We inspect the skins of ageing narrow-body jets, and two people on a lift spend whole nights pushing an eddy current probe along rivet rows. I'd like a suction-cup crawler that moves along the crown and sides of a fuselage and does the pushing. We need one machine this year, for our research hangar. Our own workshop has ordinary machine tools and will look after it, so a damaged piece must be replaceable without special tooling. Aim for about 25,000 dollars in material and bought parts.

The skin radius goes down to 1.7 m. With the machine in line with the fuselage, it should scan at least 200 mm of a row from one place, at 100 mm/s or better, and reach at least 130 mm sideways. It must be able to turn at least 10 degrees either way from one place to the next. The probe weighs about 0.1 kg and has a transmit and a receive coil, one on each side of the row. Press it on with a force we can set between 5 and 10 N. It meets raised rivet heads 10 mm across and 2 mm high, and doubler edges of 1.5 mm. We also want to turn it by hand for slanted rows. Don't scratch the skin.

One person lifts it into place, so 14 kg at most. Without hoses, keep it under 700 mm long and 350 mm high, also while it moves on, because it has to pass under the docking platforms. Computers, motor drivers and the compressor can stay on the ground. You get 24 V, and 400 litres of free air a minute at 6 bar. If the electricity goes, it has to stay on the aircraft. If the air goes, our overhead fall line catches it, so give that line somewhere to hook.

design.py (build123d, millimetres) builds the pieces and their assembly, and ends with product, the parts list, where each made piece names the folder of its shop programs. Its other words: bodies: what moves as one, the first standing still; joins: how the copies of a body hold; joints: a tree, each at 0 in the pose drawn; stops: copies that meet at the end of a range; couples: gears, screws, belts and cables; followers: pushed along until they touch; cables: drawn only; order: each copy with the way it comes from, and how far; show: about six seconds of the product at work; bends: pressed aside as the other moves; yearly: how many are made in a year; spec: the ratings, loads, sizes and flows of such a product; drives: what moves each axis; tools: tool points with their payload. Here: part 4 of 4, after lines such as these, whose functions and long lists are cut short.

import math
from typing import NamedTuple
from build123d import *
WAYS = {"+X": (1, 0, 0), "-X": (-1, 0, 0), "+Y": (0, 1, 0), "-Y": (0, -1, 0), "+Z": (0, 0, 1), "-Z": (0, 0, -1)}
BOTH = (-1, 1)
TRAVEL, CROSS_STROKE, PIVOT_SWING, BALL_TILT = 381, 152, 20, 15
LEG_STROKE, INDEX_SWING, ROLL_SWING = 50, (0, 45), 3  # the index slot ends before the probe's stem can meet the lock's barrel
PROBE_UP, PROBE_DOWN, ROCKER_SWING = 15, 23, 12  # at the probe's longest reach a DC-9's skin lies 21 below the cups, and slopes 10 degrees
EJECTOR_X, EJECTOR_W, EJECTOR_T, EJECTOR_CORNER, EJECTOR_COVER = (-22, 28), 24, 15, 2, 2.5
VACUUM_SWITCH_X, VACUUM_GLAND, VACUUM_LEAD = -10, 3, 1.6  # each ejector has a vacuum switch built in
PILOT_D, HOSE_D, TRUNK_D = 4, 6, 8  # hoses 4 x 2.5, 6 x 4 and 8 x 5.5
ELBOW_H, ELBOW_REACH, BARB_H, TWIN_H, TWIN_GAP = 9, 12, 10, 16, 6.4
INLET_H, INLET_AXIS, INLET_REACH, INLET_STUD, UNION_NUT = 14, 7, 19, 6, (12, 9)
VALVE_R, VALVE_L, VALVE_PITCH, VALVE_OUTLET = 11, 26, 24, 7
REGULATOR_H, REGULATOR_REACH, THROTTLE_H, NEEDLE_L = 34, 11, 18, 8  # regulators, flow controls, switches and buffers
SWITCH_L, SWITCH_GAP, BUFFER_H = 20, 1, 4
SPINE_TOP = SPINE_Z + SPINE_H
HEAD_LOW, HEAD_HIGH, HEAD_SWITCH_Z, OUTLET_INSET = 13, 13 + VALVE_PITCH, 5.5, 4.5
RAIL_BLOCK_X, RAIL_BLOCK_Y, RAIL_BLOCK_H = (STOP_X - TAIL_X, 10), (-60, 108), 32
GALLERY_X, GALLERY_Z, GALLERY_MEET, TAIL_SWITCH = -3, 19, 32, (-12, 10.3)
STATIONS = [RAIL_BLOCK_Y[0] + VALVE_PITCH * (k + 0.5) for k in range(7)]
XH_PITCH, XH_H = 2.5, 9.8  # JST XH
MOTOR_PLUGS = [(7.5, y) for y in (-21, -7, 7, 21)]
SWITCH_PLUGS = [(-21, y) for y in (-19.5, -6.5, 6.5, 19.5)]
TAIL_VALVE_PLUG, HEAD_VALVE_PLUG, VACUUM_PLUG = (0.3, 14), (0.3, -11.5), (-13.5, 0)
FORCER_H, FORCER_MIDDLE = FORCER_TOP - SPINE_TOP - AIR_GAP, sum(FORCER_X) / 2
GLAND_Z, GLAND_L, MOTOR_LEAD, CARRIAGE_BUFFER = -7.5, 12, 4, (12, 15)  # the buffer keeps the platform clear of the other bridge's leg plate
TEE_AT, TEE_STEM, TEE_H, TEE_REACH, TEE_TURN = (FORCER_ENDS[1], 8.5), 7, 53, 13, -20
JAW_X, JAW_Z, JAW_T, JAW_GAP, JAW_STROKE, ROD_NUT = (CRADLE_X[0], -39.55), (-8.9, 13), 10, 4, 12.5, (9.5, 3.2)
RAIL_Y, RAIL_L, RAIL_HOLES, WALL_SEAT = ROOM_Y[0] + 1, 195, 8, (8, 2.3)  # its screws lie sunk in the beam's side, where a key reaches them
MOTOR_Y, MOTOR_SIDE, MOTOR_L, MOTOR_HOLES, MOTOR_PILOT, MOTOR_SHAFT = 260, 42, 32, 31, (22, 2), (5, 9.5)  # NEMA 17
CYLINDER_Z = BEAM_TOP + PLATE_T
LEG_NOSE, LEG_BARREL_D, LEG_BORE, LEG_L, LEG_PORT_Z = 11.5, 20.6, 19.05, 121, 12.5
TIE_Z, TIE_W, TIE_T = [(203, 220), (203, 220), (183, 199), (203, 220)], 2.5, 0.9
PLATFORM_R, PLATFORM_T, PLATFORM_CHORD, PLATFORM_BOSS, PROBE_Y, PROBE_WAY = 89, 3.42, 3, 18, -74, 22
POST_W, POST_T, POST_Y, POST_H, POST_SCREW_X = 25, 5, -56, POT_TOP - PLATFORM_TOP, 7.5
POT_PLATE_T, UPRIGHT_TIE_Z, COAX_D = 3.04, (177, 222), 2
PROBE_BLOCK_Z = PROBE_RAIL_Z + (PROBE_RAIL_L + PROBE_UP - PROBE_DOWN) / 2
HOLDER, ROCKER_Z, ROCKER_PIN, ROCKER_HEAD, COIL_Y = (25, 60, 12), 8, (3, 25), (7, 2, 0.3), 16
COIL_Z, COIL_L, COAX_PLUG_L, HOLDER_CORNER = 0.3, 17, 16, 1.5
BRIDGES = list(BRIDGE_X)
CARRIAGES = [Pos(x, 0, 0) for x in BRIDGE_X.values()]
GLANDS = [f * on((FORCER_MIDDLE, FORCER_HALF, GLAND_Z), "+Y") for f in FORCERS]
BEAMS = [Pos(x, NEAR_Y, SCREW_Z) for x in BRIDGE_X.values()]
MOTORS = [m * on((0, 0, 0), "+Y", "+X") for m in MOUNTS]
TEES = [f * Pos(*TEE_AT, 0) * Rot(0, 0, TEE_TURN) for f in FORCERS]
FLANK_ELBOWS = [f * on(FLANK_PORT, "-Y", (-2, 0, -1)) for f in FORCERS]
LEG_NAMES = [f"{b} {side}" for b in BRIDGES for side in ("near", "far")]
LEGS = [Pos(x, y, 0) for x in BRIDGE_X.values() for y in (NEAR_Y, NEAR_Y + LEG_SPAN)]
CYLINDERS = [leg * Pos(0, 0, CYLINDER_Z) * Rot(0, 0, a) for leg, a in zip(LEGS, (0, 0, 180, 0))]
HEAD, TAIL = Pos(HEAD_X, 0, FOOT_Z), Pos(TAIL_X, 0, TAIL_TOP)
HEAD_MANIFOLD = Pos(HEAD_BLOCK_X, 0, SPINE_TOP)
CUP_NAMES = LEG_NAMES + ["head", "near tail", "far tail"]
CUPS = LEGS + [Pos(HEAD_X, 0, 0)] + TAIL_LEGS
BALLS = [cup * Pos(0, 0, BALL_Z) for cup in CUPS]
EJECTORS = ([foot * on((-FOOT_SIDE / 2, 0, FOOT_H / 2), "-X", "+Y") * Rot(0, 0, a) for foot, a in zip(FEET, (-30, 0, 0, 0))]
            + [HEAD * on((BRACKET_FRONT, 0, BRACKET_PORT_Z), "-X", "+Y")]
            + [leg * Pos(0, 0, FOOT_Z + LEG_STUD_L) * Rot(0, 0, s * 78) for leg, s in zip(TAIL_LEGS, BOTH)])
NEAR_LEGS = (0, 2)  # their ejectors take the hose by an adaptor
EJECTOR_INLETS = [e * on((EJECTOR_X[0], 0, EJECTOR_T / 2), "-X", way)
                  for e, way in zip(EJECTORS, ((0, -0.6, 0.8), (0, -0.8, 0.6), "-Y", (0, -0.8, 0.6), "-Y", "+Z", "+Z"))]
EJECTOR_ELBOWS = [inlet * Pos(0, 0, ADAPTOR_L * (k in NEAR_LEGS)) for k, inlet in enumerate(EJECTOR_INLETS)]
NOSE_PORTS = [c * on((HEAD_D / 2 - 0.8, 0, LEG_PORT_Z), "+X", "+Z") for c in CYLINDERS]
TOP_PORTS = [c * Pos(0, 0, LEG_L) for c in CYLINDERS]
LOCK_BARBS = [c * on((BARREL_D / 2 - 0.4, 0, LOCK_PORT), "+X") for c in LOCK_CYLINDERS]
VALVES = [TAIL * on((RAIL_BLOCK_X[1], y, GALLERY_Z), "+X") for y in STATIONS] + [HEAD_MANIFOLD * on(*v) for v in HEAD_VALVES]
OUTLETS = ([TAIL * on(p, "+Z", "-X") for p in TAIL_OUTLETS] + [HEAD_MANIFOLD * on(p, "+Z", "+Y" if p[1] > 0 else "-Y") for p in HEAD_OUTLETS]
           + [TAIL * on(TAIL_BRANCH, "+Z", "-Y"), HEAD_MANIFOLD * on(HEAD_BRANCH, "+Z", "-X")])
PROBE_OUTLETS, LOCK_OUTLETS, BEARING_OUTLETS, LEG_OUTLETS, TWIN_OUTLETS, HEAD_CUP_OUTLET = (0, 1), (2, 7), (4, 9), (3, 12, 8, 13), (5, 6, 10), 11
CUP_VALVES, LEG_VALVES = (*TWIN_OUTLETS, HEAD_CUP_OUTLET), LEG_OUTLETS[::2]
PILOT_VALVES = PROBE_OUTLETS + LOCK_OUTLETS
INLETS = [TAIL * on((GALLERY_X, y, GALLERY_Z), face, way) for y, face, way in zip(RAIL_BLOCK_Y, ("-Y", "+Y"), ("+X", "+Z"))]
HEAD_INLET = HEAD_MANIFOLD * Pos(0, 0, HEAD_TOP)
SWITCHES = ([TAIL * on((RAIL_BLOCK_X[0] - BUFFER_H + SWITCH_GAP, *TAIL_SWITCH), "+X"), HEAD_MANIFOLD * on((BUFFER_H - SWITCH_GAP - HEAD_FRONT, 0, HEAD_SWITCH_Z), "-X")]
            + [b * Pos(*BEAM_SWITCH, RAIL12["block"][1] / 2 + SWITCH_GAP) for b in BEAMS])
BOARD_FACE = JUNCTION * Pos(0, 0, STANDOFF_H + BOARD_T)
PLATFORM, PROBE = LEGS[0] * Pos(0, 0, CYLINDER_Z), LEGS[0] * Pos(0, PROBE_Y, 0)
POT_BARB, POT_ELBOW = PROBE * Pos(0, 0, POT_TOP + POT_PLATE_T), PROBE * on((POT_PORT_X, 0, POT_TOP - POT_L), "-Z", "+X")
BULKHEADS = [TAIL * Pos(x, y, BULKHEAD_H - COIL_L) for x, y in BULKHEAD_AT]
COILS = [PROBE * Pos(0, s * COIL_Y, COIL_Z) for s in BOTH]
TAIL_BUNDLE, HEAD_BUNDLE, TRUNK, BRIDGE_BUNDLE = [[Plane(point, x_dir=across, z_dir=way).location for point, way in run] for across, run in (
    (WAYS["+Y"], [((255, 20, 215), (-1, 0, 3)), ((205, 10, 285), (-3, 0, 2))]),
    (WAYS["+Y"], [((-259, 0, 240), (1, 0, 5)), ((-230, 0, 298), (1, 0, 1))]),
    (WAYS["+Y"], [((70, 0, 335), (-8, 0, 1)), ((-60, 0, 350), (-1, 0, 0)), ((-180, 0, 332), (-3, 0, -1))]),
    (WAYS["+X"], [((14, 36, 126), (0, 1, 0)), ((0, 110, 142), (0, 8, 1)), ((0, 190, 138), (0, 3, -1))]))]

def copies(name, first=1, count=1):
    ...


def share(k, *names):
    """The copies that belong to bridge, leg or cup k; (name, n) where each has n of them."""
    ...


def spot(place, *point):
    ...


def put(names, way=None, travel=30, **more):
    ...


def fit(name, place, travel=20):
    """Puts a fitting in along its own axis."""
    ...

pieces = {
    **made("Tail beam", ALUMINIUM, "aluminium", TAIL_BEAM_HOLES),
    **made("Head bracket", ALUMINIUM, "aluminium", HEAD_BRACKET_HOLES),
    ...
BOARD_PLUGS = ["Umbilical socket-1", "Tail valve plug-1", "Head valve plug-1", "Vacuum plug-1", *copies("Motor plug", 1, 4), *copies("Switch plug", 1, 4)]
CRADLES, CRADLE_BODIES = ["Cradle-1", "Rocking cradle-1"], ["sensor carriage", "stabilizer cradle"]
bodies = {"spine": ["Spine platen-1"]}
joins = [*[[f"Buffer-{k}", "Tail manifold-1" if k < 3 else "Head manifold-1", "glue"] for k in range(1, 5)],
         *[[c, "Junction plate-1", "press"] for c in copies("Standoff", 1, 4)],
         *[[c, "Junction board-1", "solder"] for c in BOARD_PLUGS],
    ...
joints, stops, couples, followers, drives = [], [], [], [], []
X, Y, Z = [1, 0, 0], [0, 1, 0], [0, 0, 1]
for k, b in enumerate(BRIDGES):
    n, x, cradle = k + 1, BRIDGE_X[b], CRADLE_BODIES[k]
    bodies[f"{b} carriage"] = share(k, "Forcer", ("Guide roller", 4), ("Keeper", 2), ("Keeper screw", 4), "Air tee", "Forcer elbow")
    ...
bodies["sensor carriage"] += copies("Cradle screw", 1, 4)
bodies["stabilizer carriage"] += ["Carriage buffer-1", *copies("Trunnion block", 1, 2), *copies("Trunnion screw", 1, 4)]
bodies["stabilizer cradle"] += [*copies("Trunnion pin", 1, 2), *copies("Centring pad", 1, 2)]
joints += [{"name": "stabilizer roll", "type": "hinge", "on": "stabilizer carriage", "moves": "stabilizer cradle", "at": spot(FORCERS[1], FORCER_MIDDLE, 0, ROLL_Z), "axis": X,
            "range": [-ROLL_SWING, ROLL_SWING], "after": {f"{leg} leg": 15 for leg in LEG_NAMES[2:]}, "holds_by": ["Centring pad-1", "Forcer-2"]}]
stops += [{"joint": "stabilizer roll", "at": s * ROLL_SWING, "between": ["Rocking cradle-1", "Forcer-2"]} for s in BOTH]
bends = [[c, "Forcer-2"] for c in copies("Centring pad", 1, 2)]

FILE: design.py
def adaptors(k):
    return share(NEAR_LEGS.index(k), "Ejector adaptor") if k in NEAR_LEGS else []


for k, leg in enumerate(LEG_NAMES):
    bodies[f"{leg} leg"] = share(k, "Leg piston rod", "Rod coupler", "Foot block", "Ball stud", "Ejector", "Ejector elbow") + adaptors(k)
    joins += [[c, f"Leg cylinder-{k + 1}", "tie"] for c in share(k, ("Cable tie", 2))]
    # The round rod can also turn in its cylinder, as far as the ejector's hose lets it
    joints += [{"name": f"{leg} leg", "type": "slide", "on": f"{BRIDGES[k // 2]} bridge", "moves": f"{leg} leg", "at": spot(CYLINDERS[k]), "axis": Z, "range": [-LEG_STROKE / 2, LEG_STROKE / 2]}]
    drives += [{"joint": f"{leg} leg", "by": share(k, "Leg cylinder", "Leg piston rod"), "rated": 141, "peak": 171, "speed": 70}]  # in and out at 6 bar; the flow controls set the speed

for k, name in enumerate(CUP_NAMES):
    bodies[f"{name} cup"] = share(k, "Suction cup", "Ball socket", "Ball seal", "Ball cap")
    # On a curved skin a cup tilts where it stands
    joints += [{"name": f"{name} cup", "type": "ball", "on": f"{name} leg" if name in LEG_NAMES else "spine", "moves": f"{name} cup", "at": spot(BALLS[k]), "axis": Z,
                "range": [-BALL_TILT, BALL_TILT], "holds_by": share(k, "Ball seal", "Ball stud"), "lifted": True}]

bodies["sensor bridge"] += ["Index screw-1", "Index washer-1"]
bodies["platform"] = [*share(0, "Sensor platform", "Platform hub", "Pot upright", "Pot plate", ("Upright screw", 4), "Air pot", "Air pot sleeve", "Pot barb", "Pot elbow",
                             ("Upright tie", 2), "Guide bracket", ("Guide bracket screw", 2), "Probe rail block", ("Probe guide screw", 4))]
bodies["probe stem"] = [*share(0, "Probe stem", "Air pot rod", "Floating joint", "Stem nut", "Link nut", "Probe rail", "Probe link", "Rocker pin"), *copies("Probe guide screw", 5, 2)]
bodies["probe"] = share(0, "Probe holder", ("Probe coil", 2), ("Coax plug", 2), ("Pinch screw", 2))
joints += [
    {"name": "platform index", "type": "hinge", "on": "sensor bridge", "moves": "platform", "at": spot(PLATFORM), "axis": Z, "range": list(INDEX_SWING),
     "holds_by": ["Index washer-1", "Sensor platform-1"]},
    {"name": "probe lift", "type": "slide", "on": "platform", "moves": "probe stem", "at": spot(PROBE, 0, 0, PROBE_BLOCK_Z), "axis": Z, "range": [-PROBE_DOWN, PROBE_UP]},
    {"name": "probe rocker", "type": "hinge", "on": "probe stem", "moves": "probe", "at": spot(PROBE, 0, 0, ROCKER_Z), "axis": X, "range": [-ROCKER_SWING, ROCKER_SWING],
     "after": {"probe lift": PROBE_UP}, "holds_by": "load"}]
drives += [{"joint": "probe lift", "by": ["Air pot-1", "Air pot rod-1"], "rated": 13, "peak": 20, "speed": 50}]  # regulated to 0.2 to 0.65 bar, 1 at most


def cup_steps(k):
    return [fit(f"Ejector-{k + 1}", EJECTORS[k]), *[fit(c, EJECTOR_INLETS[k], 10) for c in adaptors(k)], fit(f"Ejector elbow-{k + 1}", EJECTOR_ELBOWS[k], 10),
            {"group": f"cup {k + 1}", "steps": [put(f"Ball socket-{k + 1}"), put(f"Ball seal-{k + 1}", "+Z", 12), put(f"Ball stud-{k + 1}", "+Z", 12),
                                                put(f"Ball cap-{k + 1}", "+Z", 30), put(f"Suction cup-{k + 1}", "-Z", 15)]},
            put(f"@cup {k + 1}", "-Z", 15)]


def bridge_steps(k):
    """A bridge is built up on its forcer, which the magnet clamps to the platen while the air is off."""
    n, b = k + 1, BRIDGES[k]
    screws = share(k, ("Bridge screw", 9))
    cradle = [put(CRADLES[k]), put(f"Lock post-{n}", "+Z")]
    if b == "stabilizer":
        cradle += [put(copies("Centring pad", 1, 2), "-Z", 10),
                   *[put(f"{name}-{j}", way) for j, way in ((1, "-X"), (2, "+X")) for name in ("Trunnion pin", "Trunnion block")]]
    pivot = [*[step for j, way in zip((2 * k, 2 * k + 1), ("-Y", "+Y")) for step in (put(f"Keeper-{j + 1}", way), put(share(j, ("Keeper screw", 2)), way))],
             fit(f"Forcer elbow-{n}", FLANK_ELBOWS[k], 10),
             {"group": f"{b} cradle", "steps": cradle}, put(f"@{b} cradle", "+Z"), put(copies(("Cradle screw", "Trunnion screw")[k], 1, 4), "+Z", 40),
             put(share(k, "Pivot outer ring", "Pivot inner ring"), "+Z"), put(share(k, ("Ring screw", 6)), "+Z"),
             put(f"Pivot saddle-{n}", "+Z"), put(share(k, ("Hub screw", 4)), "+Z", 45), put(share(k, ("Lock roller", 2)), "+Z")]
    drive = [put(f"Motor housing-{n}"), put(share(2 * k + 1, "Bearing outer ring", "Bearing inner ring"), "-Y", 10),
             {"group": f"{b} motor", "steps": [put(share(k, "Stepper motor", "Stepper rotor")), put(f"Coupling-{n}", "-Y", 15), put(f"Set screw-{2 * n}", "-Z")]},
             put(f"@{b} motor", "+Y"), put(share(k, ("Motor screw", 4)), "-Y", 45)]
    slide = [put(share(k, "Lead screw", "Lead nut"), "-Y", 110), put(share(k, "Bridge rail", "Bridge rail block"), "+Z"), put(share(k, ("Saddle screw", 4)), "+X"),
             {"group": f"{b} beam", "steps": [put(f"Bridge beam-{n}"), put(share(k, ("Datum pin", 2)), "-X", 10)]}, put(f"@{b} beam", "+Z"),
             put(share(k, ("Rail screw", RAIL_HOLES)), "-X", 12),
             {"group": f"{b} end", "steps": [put(f"End block-{n}"), put(f"Thrust cup-{n}", "+Y", 10), put(share(2 * k, "Bearing outer ring", "Bearing inner ring"), "+Y", 10)]},
             put(f"@{b} end", "-Y"), {"group": f"{b} drive", "steps": drive}, put(f"@{b} drive", "+Y", 40), put(screws[2:5], "-X", 15), put(screws[:2], "+Z"),
             put(f"Thrust screw-{n}", "-Y", 15), put(f"Thrust nut-{n}", "-Y", 15), put(f"Set screw-{2 * n - 1}", "-Z"),
             {"group": f"{b} bracket", "steps": [put(f"Leg bracket-{n}"), put(share(k, ("Bridge dowel", 2)), "+Z")]}, put(f"@{b} bracket", "+Z", 55), put(screws[5:], "+Z"),
             put(f"Home switch-{n + 2}", "+Z"), put(f"Home switch nut-{n}", "+Z", 35)]
    lock = [put(f"Barrel clamp-{n}", "+Z"), put(f"Rod clamp-{n}", "+Z"), put(f"Jaw guide rod-{n}", "+Y", 65), put(f"Lock rod nut-{n}", "+Z"),
            {"group": f"{b} lock housing", "steps": [put(f"Lock housing-{n}"), put(f"Lock sleeve-{n}", "-Y", 20)]}, put(f"@{b} lock housing", "-Y"),
            put(share(k, ("Lock housing screw", 2)), "-Y", 50), put(share(k, "Lock cylinder", "Lock piston rod"), "-Y", 90),
            fit(f"Lock barb-{n}", LOCK_BARBS[k], 10), put(f"Lock screw-{n}", "+Y"), put(f"Air tee-{n}", "+Z")]
    near, far = [put(share(j, "Leg cylinder", "Leg piston rod"), "+Z", 90) for j in (2 * k, 2 * k + 1)]
    steps = [*pivot, *slide, *lock, far,
             {"group": f"{b} near leg", "steps": [put(f"Leg plate-{n}"), put(share(k, ("Plate dowel", 2)), "+Z"), near, put(f"Nose nut-{n}", "-Z", 60)]},
             put(f"@{b} near leg", "+Z", 60), put(share(k, ("Leg plate screw", 2), ("Plate tongue screw", 2)), "+Z")]
    if b == "sensor":
        steps += [{"group": "platform", "steps": PLATFORM_STEPS}, put("@platform", "+Z", 140), put("Index washer-1", "+Z"), put("Index screw-1", "+Z")]
    for j in (2 * k, 2 * k + 1):
        steps += [fit(f"Nose flow control-{j + 1}", NOSE_PORTS[j], 10), put(f"Top flow control-{j + 1}", "+Z"), put(share(j, ("Cable tie", 2)), in_place="tied"),
                  put(f"Rod coupler-{j + 1}", "-Z"), put(f"Foot block-{j + 1}", "-Z"), *cup_steps(j)]
    return steps


PLATFORM_STEPS = [
    put("Sensor platform-1"), put("Platform hub-1", "+Z"), put("Pot upright-1", "+Z"), put(copies("Upright screw", 1, 2), "-Z"),
    {"group": "pot", "steps": [put(["Air pot-1", "Air pot rod-1"]), put("Air pot sleeve-1", "+Z", 80), put("Pot elbow-1", "-Z", 10), put("Pot plate-1", "+Z"),
                               put("Pot barb-1", "+Z"), put("Stem nut-1", "-Z"), put("Floating joint-1", "-Z")]},
    put("@pot", "+Z", 45), put(copies("Upright screw", 3, 2), "+Z"), put(copies("Upright tie", 1, 2), in_place="tied"),
    {"group": "probe", "steps": [put("Probe holder-1"), put("Probe link-1", "+Z"), put("Rocker pin-1", "-X"), put(copies("Probe coil", 1, 2), "+Z"),
                                 put(copies("Pinch screw", 1, 2), "+X"),
                                 put(copies("Coax plug", 1, 2), "+Z"), put("Link nut-1", "+Z"), put("Probe stem-1", "+Z"),
                                 put(["Probe rail-1", "Probe rail block-1"], "+X"), put(copies("Probe guide screw", 5, 2), "+X")]},
    put("@probe", "-Z"), put("Guide bracket-1", "+X"), put(copies("Probe guide screw", 1, 4), "+X"), put(copies("Guide bracket screw", 1, 2), "+Z")]

order = [
    put(["Spine platen-1", *copies("Forcer", 1, 2), *copies("Guide roller", 1, 8)]), put("Carriage buffer-1", "+X"), put("Tether plate-1", "+X"), put(copies("Tether screw", 1, 2), "+X"),
    put("Tail beam-1", "-Z"), put("Head bracket-1", "-Z", 40), put(copies("Spine screw", 1, 4), "+Z"), *bridge_steps(0), *bridge_steps(1),
    {"group": "head manifold", "steps": [put("Head manifold-1"), put("Home switch-2", "+X", 35), put(["Home switch nut-4", *copies("Buffer", 3, 2)], "+X")]},
    put("@head manifold", "+Z"), put(copies("Head manifold screw", 1, 2), "-Z", 40),
    put("Tail manifold-1", "+Z"), put(copies("Tail manifold screw", 1, 2), "+Z", 45), put("Home switch-1", "-X", 35), put(["Home switch nut-3", *copies("Buffer", 1, 2)], "-X"),
    put("Inlet barb-1", "+Z"), *[fit(f"Inlet elbow-{k + 1}", place) for k, place in enumerate(INLETS)],
    put(["Head cup barb-1", *copies("Twin barb", 1, len(TWIN_OUTLETS)), *copies("Manifold barb", 1, len(LOCK_OUTLETS + BEARING_OUTLETS))], "+Z"),
    put([*copies("Probe regulator", 1, len(PROBE_OUTLETS)), *copies("Leg twin barb", 1, len(LEG_OUTLETS))], "+Z"),
    *[fit(f"{name}-{n}", VALVES[k]) for name, stations in (("Solenoid valve", PILOT_VALVES), ("Cup valve", CUP_VALVES), ("Bearing valve", BEARING_OUTLETS), ("Leg valve", LEG_VALVES))
      for n, k in enumerate(stations, 1)],
    {"group": "junction plate", "steps": [put("Junction plate-1"), put(copies("Standoff", 1, 4), "-Z")]}, put("@junction plate", "+Z"), put(copies("Junction plate screw", 1, 2), "+Z"),
    {"group": "junction board", "steps": [put("Junction board-1"), put(BOARD_PLUGS, "+Z")]},
    put("@junction board", "+Z"), put(copies("Board screw", 1, 4), "+Z"),
    put(copies("Coax bulkhead", 1, 2), "+Z"), put(copies("Coax plug", 3, 2), "+Z"),
    put(copies("Leg stud", 1, 2), "-Z"), put(copies("Leg stud nut", 1, 2), "+Z"), *cup_steps(4), *cup_steps(5), *cup_steps(6),
    put(share(0, ("Tail bundle tie", 2), ("Head bundle tie", 2), ("Trunk tie", 2), ("Bridge bundle tie", 4)), in_place="tied")]


# ---- Hoses and leads. Controllers, instrument, stop button, compressor and air bottle stay on the ground, at the umbilical's other end.
# An overhead tether, which pays out and locks in a fall, hooks in one hole of the tether plate and catches the robot if the air fails; the umbilical hangs by a mesh grip in the other.
# Air, 6 to 7 bar: tail inlet > tail gallery > trunk hose > head gallery; through four valves that are open without current to the ejectors (0.6 l/s each),
#   through four that vent without current to each carriage's air bearings (0.7 l/s) and the legs' tops, and through four to the locks and, by regulators, the air pot.
#   The legs' rod sides take their air (141 N at 6 bar) from the valves of the spine's cups. While those cups suck, a leg that is sent out (171 N) plants its cup
#   to 70 mm/s, so that the spine arrives with 0.03 J.
#   Every threaded fitting, stud, ball cap and coupler goes on with locking thread sealant, which also keeps an ejector or elbow turned as drawn.
# Motor drives, 2 A a phase (forcers) and 1.3 A (steppers): ground drivers > D-sub > J2 to J5 > a four-core lead each.
# 24 V, 1 A, fused on the board: ground supply > D-sub > J6 (7 tail valves), J7 (5 head valves), 29 or 104 mA each, switched low by the ground I/O card;
#   the two valves of the spine's cups, of the air bearings and of the locks share a line each, and Q1 and Q2 feed a lock's valve only while its legs are out;
#   > J8 to J11, the four home switches; the start button pulls one input low.
# Vacuum switches: a lead from each ejector > J12, in series for each bridge and for the spine > three inputs. A set of cups is let go only once the
#   other's input is low; a cup that leaks, or a broken lead, leaves it high.
# The stop button cuts the motor drivers and the 24 V rail. Without current all cups suck, the legs draw the spine down, the pivots lock, and the air bearings
#   vent, so that each magnet brakes its forcer on the platen with some 120 N.
# Probe: instrument > two coaxial bulkheads on the tail beam > transmit and receive coils.
CLEAR_HOSE, BLACK_LEAD, GREY_LEAD = "#d5d9db plastic", "black rubber", "#c4c8ca plastic"
VALVE_LEAD = 2.5  # two cores; one of them goes to a 24 V pin of its plug


def end(body, place, point, way):
    """Where a hose or lead leaves a fitting, and which way."""
    at = Vector(spot(place, *point))
    return body, at, (Vector(spot(place, *(Vector(point) + Vector(WAYS[way]) * 10))) - at).normalized()


def barb_end(body, place):
    return end(body, place, (0, 0, BARB_H), "+Z")


def elbow_end(body, place):
    return end(body, place, (ELBOW_REACH, 0, ELBOW_H / 2), "+X")


def outlet(k, side=0):
    regulated = k in PROBE_OUTLETS
    return end("spine", OUTLETS[k], (REGULATOR_REACH * regulated, side * TWIN_GAP / 2, TWIN_H if side or regulated else BARB_H), "+Z")


def plug(at, pin=0.0):
    return end("spine", BOARD_FACE, (at[0], at[1] + pin * XH_PITCH, XH_H), "+Z")


def vacuum_lead(k):
    """Its two ends: on the board, and on cup k's ejector."""
    return (plug(VACUUM_PLUG, 2 * k + 1 - len(CUPS)),
            end(f"{LEG_NAMES[k]} leg" if k < len(LEGS) else "spine", EJECTORS[k], (VACUUM_SWITCH_X, -EJECTOR_W / 2 - VACUUM_GLAND, EJECTOR_T / 2), "-Y"))


def via(body, place, *points):
    """Points on the way; a fourth entry sets the direction there."""
    return [(body, Vector(spot(place, *p[:3])), end(body, place, p[:3], p[3])[2] if len(p) > 3 else None) for p in points]


def cable(d, finish, start, *rest):
    points = [start, *[p for run in rest[:-1] for p in run], (*rest[-1][:2], -rest[-1][2])]
    ways = [way or ((at - points[k - 1][1]).normalized() + (points[k + 1][1] - at).normalized()).normalized() for k, (_, at, way) in enumerate(points)]
    return {"d": d, "finish": finish, "through": [[body, [round(v, 2) for v in at], [round(v, 3) for v in way]] for (body, at, _), way in zip(points, ways)]}


def arch(start, goal, height):
    """The crown of a loop between a bundle on the spine and a bridge, which has the slack for the travel."""
    a, b = start[-1][1], goal[0][1]
    return via("spine", Pos(), *[(a.X + (b.X - a.X) * part, a.Y + (b.Y - a.Y) * part, height - drop) for part, drop in ((0.5, 0), (0.92, 20))])


class Bundle:
    """Hoses and leads that are tied together; each takes the next free lane round the middle."""

    def __init__(self, body, *places):
        self.body, self.places, self.lanes = body, places, []

    def lane(self, d, back=False):
        r, angle = 0.57 * math.sqrt(sum(v * v for v in self.lanes) + d * d / 2), 2.4 * len(self.lanes)
        self.lanes.append(d)
        points = [end(self.body, place, (r * math.cos(angle), r * math.sin(angle), 0), "-Z" if back else "+Z") for place in self.places]
        return points[::-1] if back else points


tail_bundle, head_bundle, trunk = Bundle("spine", *TAIL_BUNDLE), Bundle("spine", *HEAD_BUNDLE), Bundle("spine", *TRUNK)


def loop(d, finish, start, rise, bridge, height, goal, *rest):
    """From the tail to the sensor bridge, or from the head to the stabilizer bridge."""
    tied, aside = (tail_bundle, head_bundle)[bridge].lane(d), goal[0][1].Y
    slack = arch(tied, goal, height)
    if bridge:  # on past the stabilizer bridge, and back to it
        slack = via("spine", Pos(), (-150, 0.1 * aside, height - 15), (-45, 0.35 * aside, height), (-65, 0.85 * aside, height - 15))
    cables.append(cable(d, finish, start, rise, tied, slack, goal, *rest))


def from_board(start):
    """A lead leans from its plug toward the tail's bundle."""
    return via("spine", Pos(), (start[1].X - 2, start[1].Y + 14, start[1].Z + 24))


def along_trunk(d):
    return tail_bundle.lane(d) + trunk.lane(d) + head_bundle.lane(d, back=True)


cables = [cable(TRUNK_D, CLEAR_HOSE, end("spine", INLETS[1], (INLET_REACH, 0, INLET_AXIS), "+X"), along_trunk(TRUNK_D), end("spine", HEAD_INLET, (0, 0, INLET_H), "+Z"))]
HOSE_SIDE, PILOT_SIDE = -(LEG_BARREL_D + HOSE_D) / 2 - 0.3, (LEG_BARREL_D + PILOT_D) / 2 + 0.3
LOOP_Z, POT_LOOP_Z, COAX_LOOP_Z = (400, 445, 380, 410), (370, 345), 390  # the crowns leave slack for travel, cross slide and steering together
FAR_DROP = [(-26, 0, 180), (-60, -8, 148), (-64, -26, 100)]
DROPS = [[(-26, 4, 178), (-56, 12, 140), (-70, -6, 100), (-54, -30, 60)], FAR_DROP,
         [(18, -12, 162), (45, -46, 130), (53, -37, 92)], FAR_DROP]  # from each leg's lower tie to its ejector, with slack for the stroke
LEAD_SIDE, LEAD_DROPS = (-10.9, 3), [[(x, y + 4, z) for x, y, z in drop[:3]] for drop in DROPS]
for j, c in enumerate(CYLINDERS):
    bridge, side, (out, back, cups) = f"{BRIDGES[j // 2]} bridge", BOTH[j % 2], (3, 12, 5) if j < 2 else (8, 13, 10)
    low = TIE_Z[j][0] - CYLINDER_Z - 2
    for d, k, x, rest in ((PILOT_D, out, 0, [end(bridge, TOP_PORTS[j], (0, 0, THROTTLE_H), "+Z")]),
                          (PILOT_D, back, PILOT_SIDE, [via(bridge, c, (PILOT_SIDE, 0, 110, "-Z"), (PILOT_SIDE, 0, low, "-Z")), elbow_end(bridge, NOSE_PORTS[j])]),
                          (HOSE_D, cups, HOSE_SIDE, [via(bridge, c, (HOSE_SIDE, 0, 110, "-Z"), (HOSE_SIDE, 0, low, "-Z")), via(bridge, LEGS[j], *DROPS[j]),
                                                     elbow_end(f"{LEG_NAMES[j]} leg", EJECTOR_ELBOWS[j])])):
        loop(d, CLEAR_HOSE, outlet(k, side), [], j // 2, LOOP_Z[j] + x / 2, via(bridge, c, (x, 0, LEG_L + 30, "-Z")), *rest)
    start, switch_end = vacuum_lead(j)  # it runs down the leg with the ejector's hose
    tied, down = tail_bundle.lane(VACUUM_LEAD) + (trunk.lane(VACUUM_LEAD)[:1] if j > 1 else []), via(bridge, c, *[(*LEAD_SIDE, z, "-Z") for z in (LEG_L + 30, 110, low)])
    cables.append(cable(VACUUM_LEAD, GREY_LEAD, start, from_board(start), tied, arch(tied, down, LOOP_Z[j] + HOSE_SIDE / 2), down,
                        via(bridge, LEGS[j], *LEAD_DROPS[j]), switch_end))

for k, b in enumerate(BRIDGES):
    carriage, bridge, c, tee = f"{b} carriage", f"{b} bridge", CARRIAGES[k], TEES[k]
    loop(PILOT_D, CLEAR_HOSE, outlet(BEARING_OUTLETS[k]), [], k, 312, via(carriage, tee, (-8, 42, 133, "-Z"), (-4, 36, TEE_H + 12)), end(carriage, tee, (0, TEE_REACH, TEE_H), "+Y"))
    cables.append(cable(PILOT_D, BLACK_LEAD, end(carriage, tee, (0, -TEE_REACH, TEE_H), "-Y"),
                        via(carriage, c, (12, -24, 141), (-30, -26, 140), (-68, -35, 118), (-78, -42, 88), (-76, -44, 64), (-63, -39, 58)), elbow_end(carriage, FLANK_ELBOWS[k])))
    loop(PILOT_D, BLACK_LEAD, outlet(LOCK_OUTLETS[k]), [], k, 318, via(carriage, c, (-40, -8, 215, "-Z")),
         via(carriage, c, (-54, -34, 150), (-76, -58, 112), (-76, -84, 72), (-62, -116, 56)), barb_end(f"{b} barrel clamp", LOCK_BARBS[k]))
    # The black bundle: from the board to the near leg's top, over the bridge, and down at the far leg.
    over = Bundle(bridge, *[BEAMS[k] * place for place in BRIDGE_BUNDLE])
    for d, start, rest in (
            (MOTOR_LEAD, plug(MOTOR_PLUGS[2 * k]), [via(carriage, c, (-24, 80, 195), (-32, 86, 135), (-30, 74, 90), (FORCER_MIDDLE - 3, 58, 73)),
                                                    end(carriage, GLANDS[k], (0, 0, GLAND_L), "+Z")]),
            (MOTOR_LEAD, plug(MOTOR_PLUGS[2 * k + 1]), [via(bridge, BEAMS[k], (18, 280, 80), (46, 287, 40), (50, 287.5, 13)),
                                                        end(bridge, MOTORS[k], (MOTOR_SIDE / 2 + 5, 0, MOTOR_L - 4.5), "+X")]),
            (3, plug(SWITCH_PLUGS[2 + k]), [via(bridge, BEAMS[k], (-4, 240, 88)), end(bridge, SWITCHES[2 + k], (0, 0, SWITCH_L), "+Z")])):
        tied, goal = tail_bundle.lane(d) + (trunk.lane(d)[:1] if k else []), over.lane(d)
        cables.append(cable(d, BLACK_LEAD, start, from_board(start), tied, arch(tied, goal, 315 + 20 * k + 4 * len(over.lanes)), goal, *rest))

start = plug(SWITCH_PLUGS[1])
cables.append(cable(3, BLACK_LEAD, start, from_board(start), along_trunk(3), via("spine", HEAD_MANIFOLD, (-46, -14, 70), (-48, -4, 18), (-22, 0, HEAD_SWITCH_Z, "+X")),
                    end("spine", SWITCHES[1], (0, 0, SWITCH_L), "+Z")))
cables.append(cable(3, BLACK_LEAD, plug(SWITCH_PLUGS[0]), via("spine", TAIL, (5, -112, 42), (44, -70, 36), (54, -28, 14), (42, *TAIL_SWITCH, "-X")),
                    end("spine", SWITCHES[0], (0, 0, SWITCH_L), "+Z")))
for k, place in enumerate(VALVES):
    if k < len(STATIONS):
        lead = end("spine", TAIL, (RAIL_BLOCK_X[1] + 21, STATIONS[k], GALLERY_Z + VALVE_R), "+Z")
        run = via("spine", TAIL, *[(x + VALVE_LEAD * (k % 3), y, 39 + VALVE_LEAD * (k // 3)) for x, y in ((29, STATIONS[k] - 12), (20, -76))])
        cables.append(cable(VALVE_LEAD, BLACK_LEAD, lead, run, plug(TAIL_VALVE_PLUG, 3 - k)))
    else:
        start, lead = plug(HEAD_VALVE_PLUG, 2 - k + len(STATIONS)), end("spine", place, (0, 0, VALVE_L), "+Z")
        out = lead[1] + lead[2] * (12 if lead[1].Z > SPINE_TOP + VALVE_PITCH else 16)
        cables.append(cable(VALVE_LEAD, BLACK_LEAD, start, from_board(start), along_trunk(VALVE_LEAD), via("spine", Pos(), (out.X, out.Y * 0.8, 140), (out.X, out.Y, out.Z + 14)), lead))
for s, k in ((-1, 5), (1, 6)):
    way = [(262, 60, 132), (250, -70, 112), (262, -132, 112)] if s < 0 else [(272, 122, 136)]
    cables.append(cable(HOSE_D, CLEAR_HOSE, outlet(6, s), via("spine", Pos(), *way), elbow_end("spine", EJECTOR_ELBOWS[k])))
cables.append(cable(HOSE_D, CLEAR_HOSE, outlet(HEAD_CUP_OUTLET), via("spine", HEAD_MANIFOLD, (-16, -10, 90), (-24, -30, 66)), elbow_end("spine", EJECTOR_ELBOWS[4])))
for k, way in ((4, [(-284, -14, 150), (-296, -18, 100)]), (5, [(256, -124, 100), (240, -146, 96)]), (6, [(262, -70, 106), (262, 60, 124), (284, 132, 112), (296, 156, 90)])):
    start, switch_end = vacuum_lead(k)
    tied = from_board(start) + along_trunk(VACUUM_LEAD) if CUP_NAMES[k] == "head" else []
    cables.append(cable(VACUUM_LEAD, GREY_LEAD, start, tied, via("spine", Pos(), *way), switch_end))

# The air pot's two hoses, and the probe's two coaxial leads.
loop(PILOT_D, BLACK_LEAD, outlet(PROBE_OUTLETS[0]), [], 0, POT_LOOP_Z[0],
     via("platform", PROBE, (-4, 34, 250), (-2, 16, 262), (0, 0, 248, "-Z")), barb_end("platform", POT_BARB))
loop(PILOT_D, BLACK_LEAD, outlet(PROBE_OUTLETS[1]), [], 0, POT_LOOP_Z[1], via("platform", PROBE, (8, 28, 240, "-Z"), (20, 20, 200), (32, 4, 172)), elbow_end("platform", POT_ELBOW))
for s, coil, bulkhead in zip(BOTH, COILS, BULKHEADS):
    x, back = 1.05 * s, POST_Y - PROBE_Y + POST_T / 2 + COAX_D / 2 + 0.2
    loop(COAX_D, BLACK_LEAD, end("spine", bulkhead, (0, 0, COIL_L + COAX_PLUG_L), "+Z"), [], 0, COAX_LOOP_Z, via("platform", PROBE, (x, back + 4, 255)),
         via("platform", PROBE, (x, back, 231, "-Z"), (x, back, 177, "-Z"), (-12 + s, 28, 154), (-30 + s, 18, 162), (-19 + s, 4, 160), (-7.5, 2.5 * s, 134, "-Z")),
         via("probe stem", PROBE, (-5, 10 * s, 85)), end("probe", coil, (0, 0, COIL_L + COAX_PLUG_L), "+Z"))


def each(pattern, value):
    return {pattern.format(b): value for b in BRIDGES}


def legs(bridge, value):
    return {f"{bridge} {side} leg": value for side in ("near", "far")}


show = [
    {"move": {**legs("sensor", 18), "probe lift": PROBE_UP}, "seconds": 0.4},
    {"move": {"sensor travel": -80}, "seconds": 0.6},
    {"move": {"probe lift": 0}, "seconds": 0.3},
    {"move": {"sensor travel": 120}, "seconds": 1.8, "steady": True},  # the scan along a rivet row
    {"move": {**legs("stabilizer", 18), "probe lift": PROBE_UP}, "seconds": 0.3},
    {"move": {"stabilizer travel": 90, **each("{} cross", 80)}, "seconds": 0.9},  # a side step
    {"move": {**legs("sensor", 2), **legs("stabilizer", 2)}, "seconds": 0.3},
    {"move": each("{} lock", 2 * JAW_STROKE), "seconds": 0.3},
    {"move": each("{} pivot", -12), "seconds": 0.5},  # steering, with the legs out
    {"move": {**each("{} pivot", 0), "platform index": 25}, "seconds": 0.4},
    {"move": {**legs("sensor", 18), **legs("stabilizer", 18), **each("{} lock", 0)}, "seconds": 0.3},
    {"move": {**each("{} travel", 0), **each("{} cross", 0), "platform index": 0}, "seconds": 0.9},
    {"move": {**legs("sensor", 0), **legs("stabilizer", 0), "probe lift": 0}, "seconds": 0.3}]

flows = [{"of": "air", "bar": 7, "in": spot(INLETS[0], INLET_REACH - 2, 0, INLET_AXIS), "out": spot(INLETS[1], INLET_REACH - 2, 0, INLET_AXIS), "bore": 4},  # the tail gallery
         # From each kind of foot to its ejector; 0.9 bar under the air outside
         *[{"of": "air", "bar": 0.9, "in": spot(cup, 0, 0, 7), "out": spot(ejector, EJECTOR_X[1] - 2, 0, EJECTOR_T / 2), "bore": 2}
           for cup, ejector in [(CUPS[k], EJECTORS[k]) for k in (0, 4, 5)]]]

product = {
    "name": "Suction-cup crawler robot for aircraft skin inspection",
    "yearly": 1,  # a research prototype
    "pieces": pieces, "bodies": bodies, "joins": joins, "joints": joints, "stops": stops, "couples": couples, "followers": followers, "bends": bends, "drives": drives,
    "tools": [{"on": "Probe holder-1", "at": spot(PROBE, 0, COIL_Y / 2, 0), "payload_kg": 0.1}],  # one probe; an estimate
    "cables": cables, "order": order, "show": show,
    "spec": {"size": [630, None, 254], "grams": 12500, "volts": 24, "flows": flows},  # the size is without the hose loops, their fittings and their ties; the mass is an estimate
}
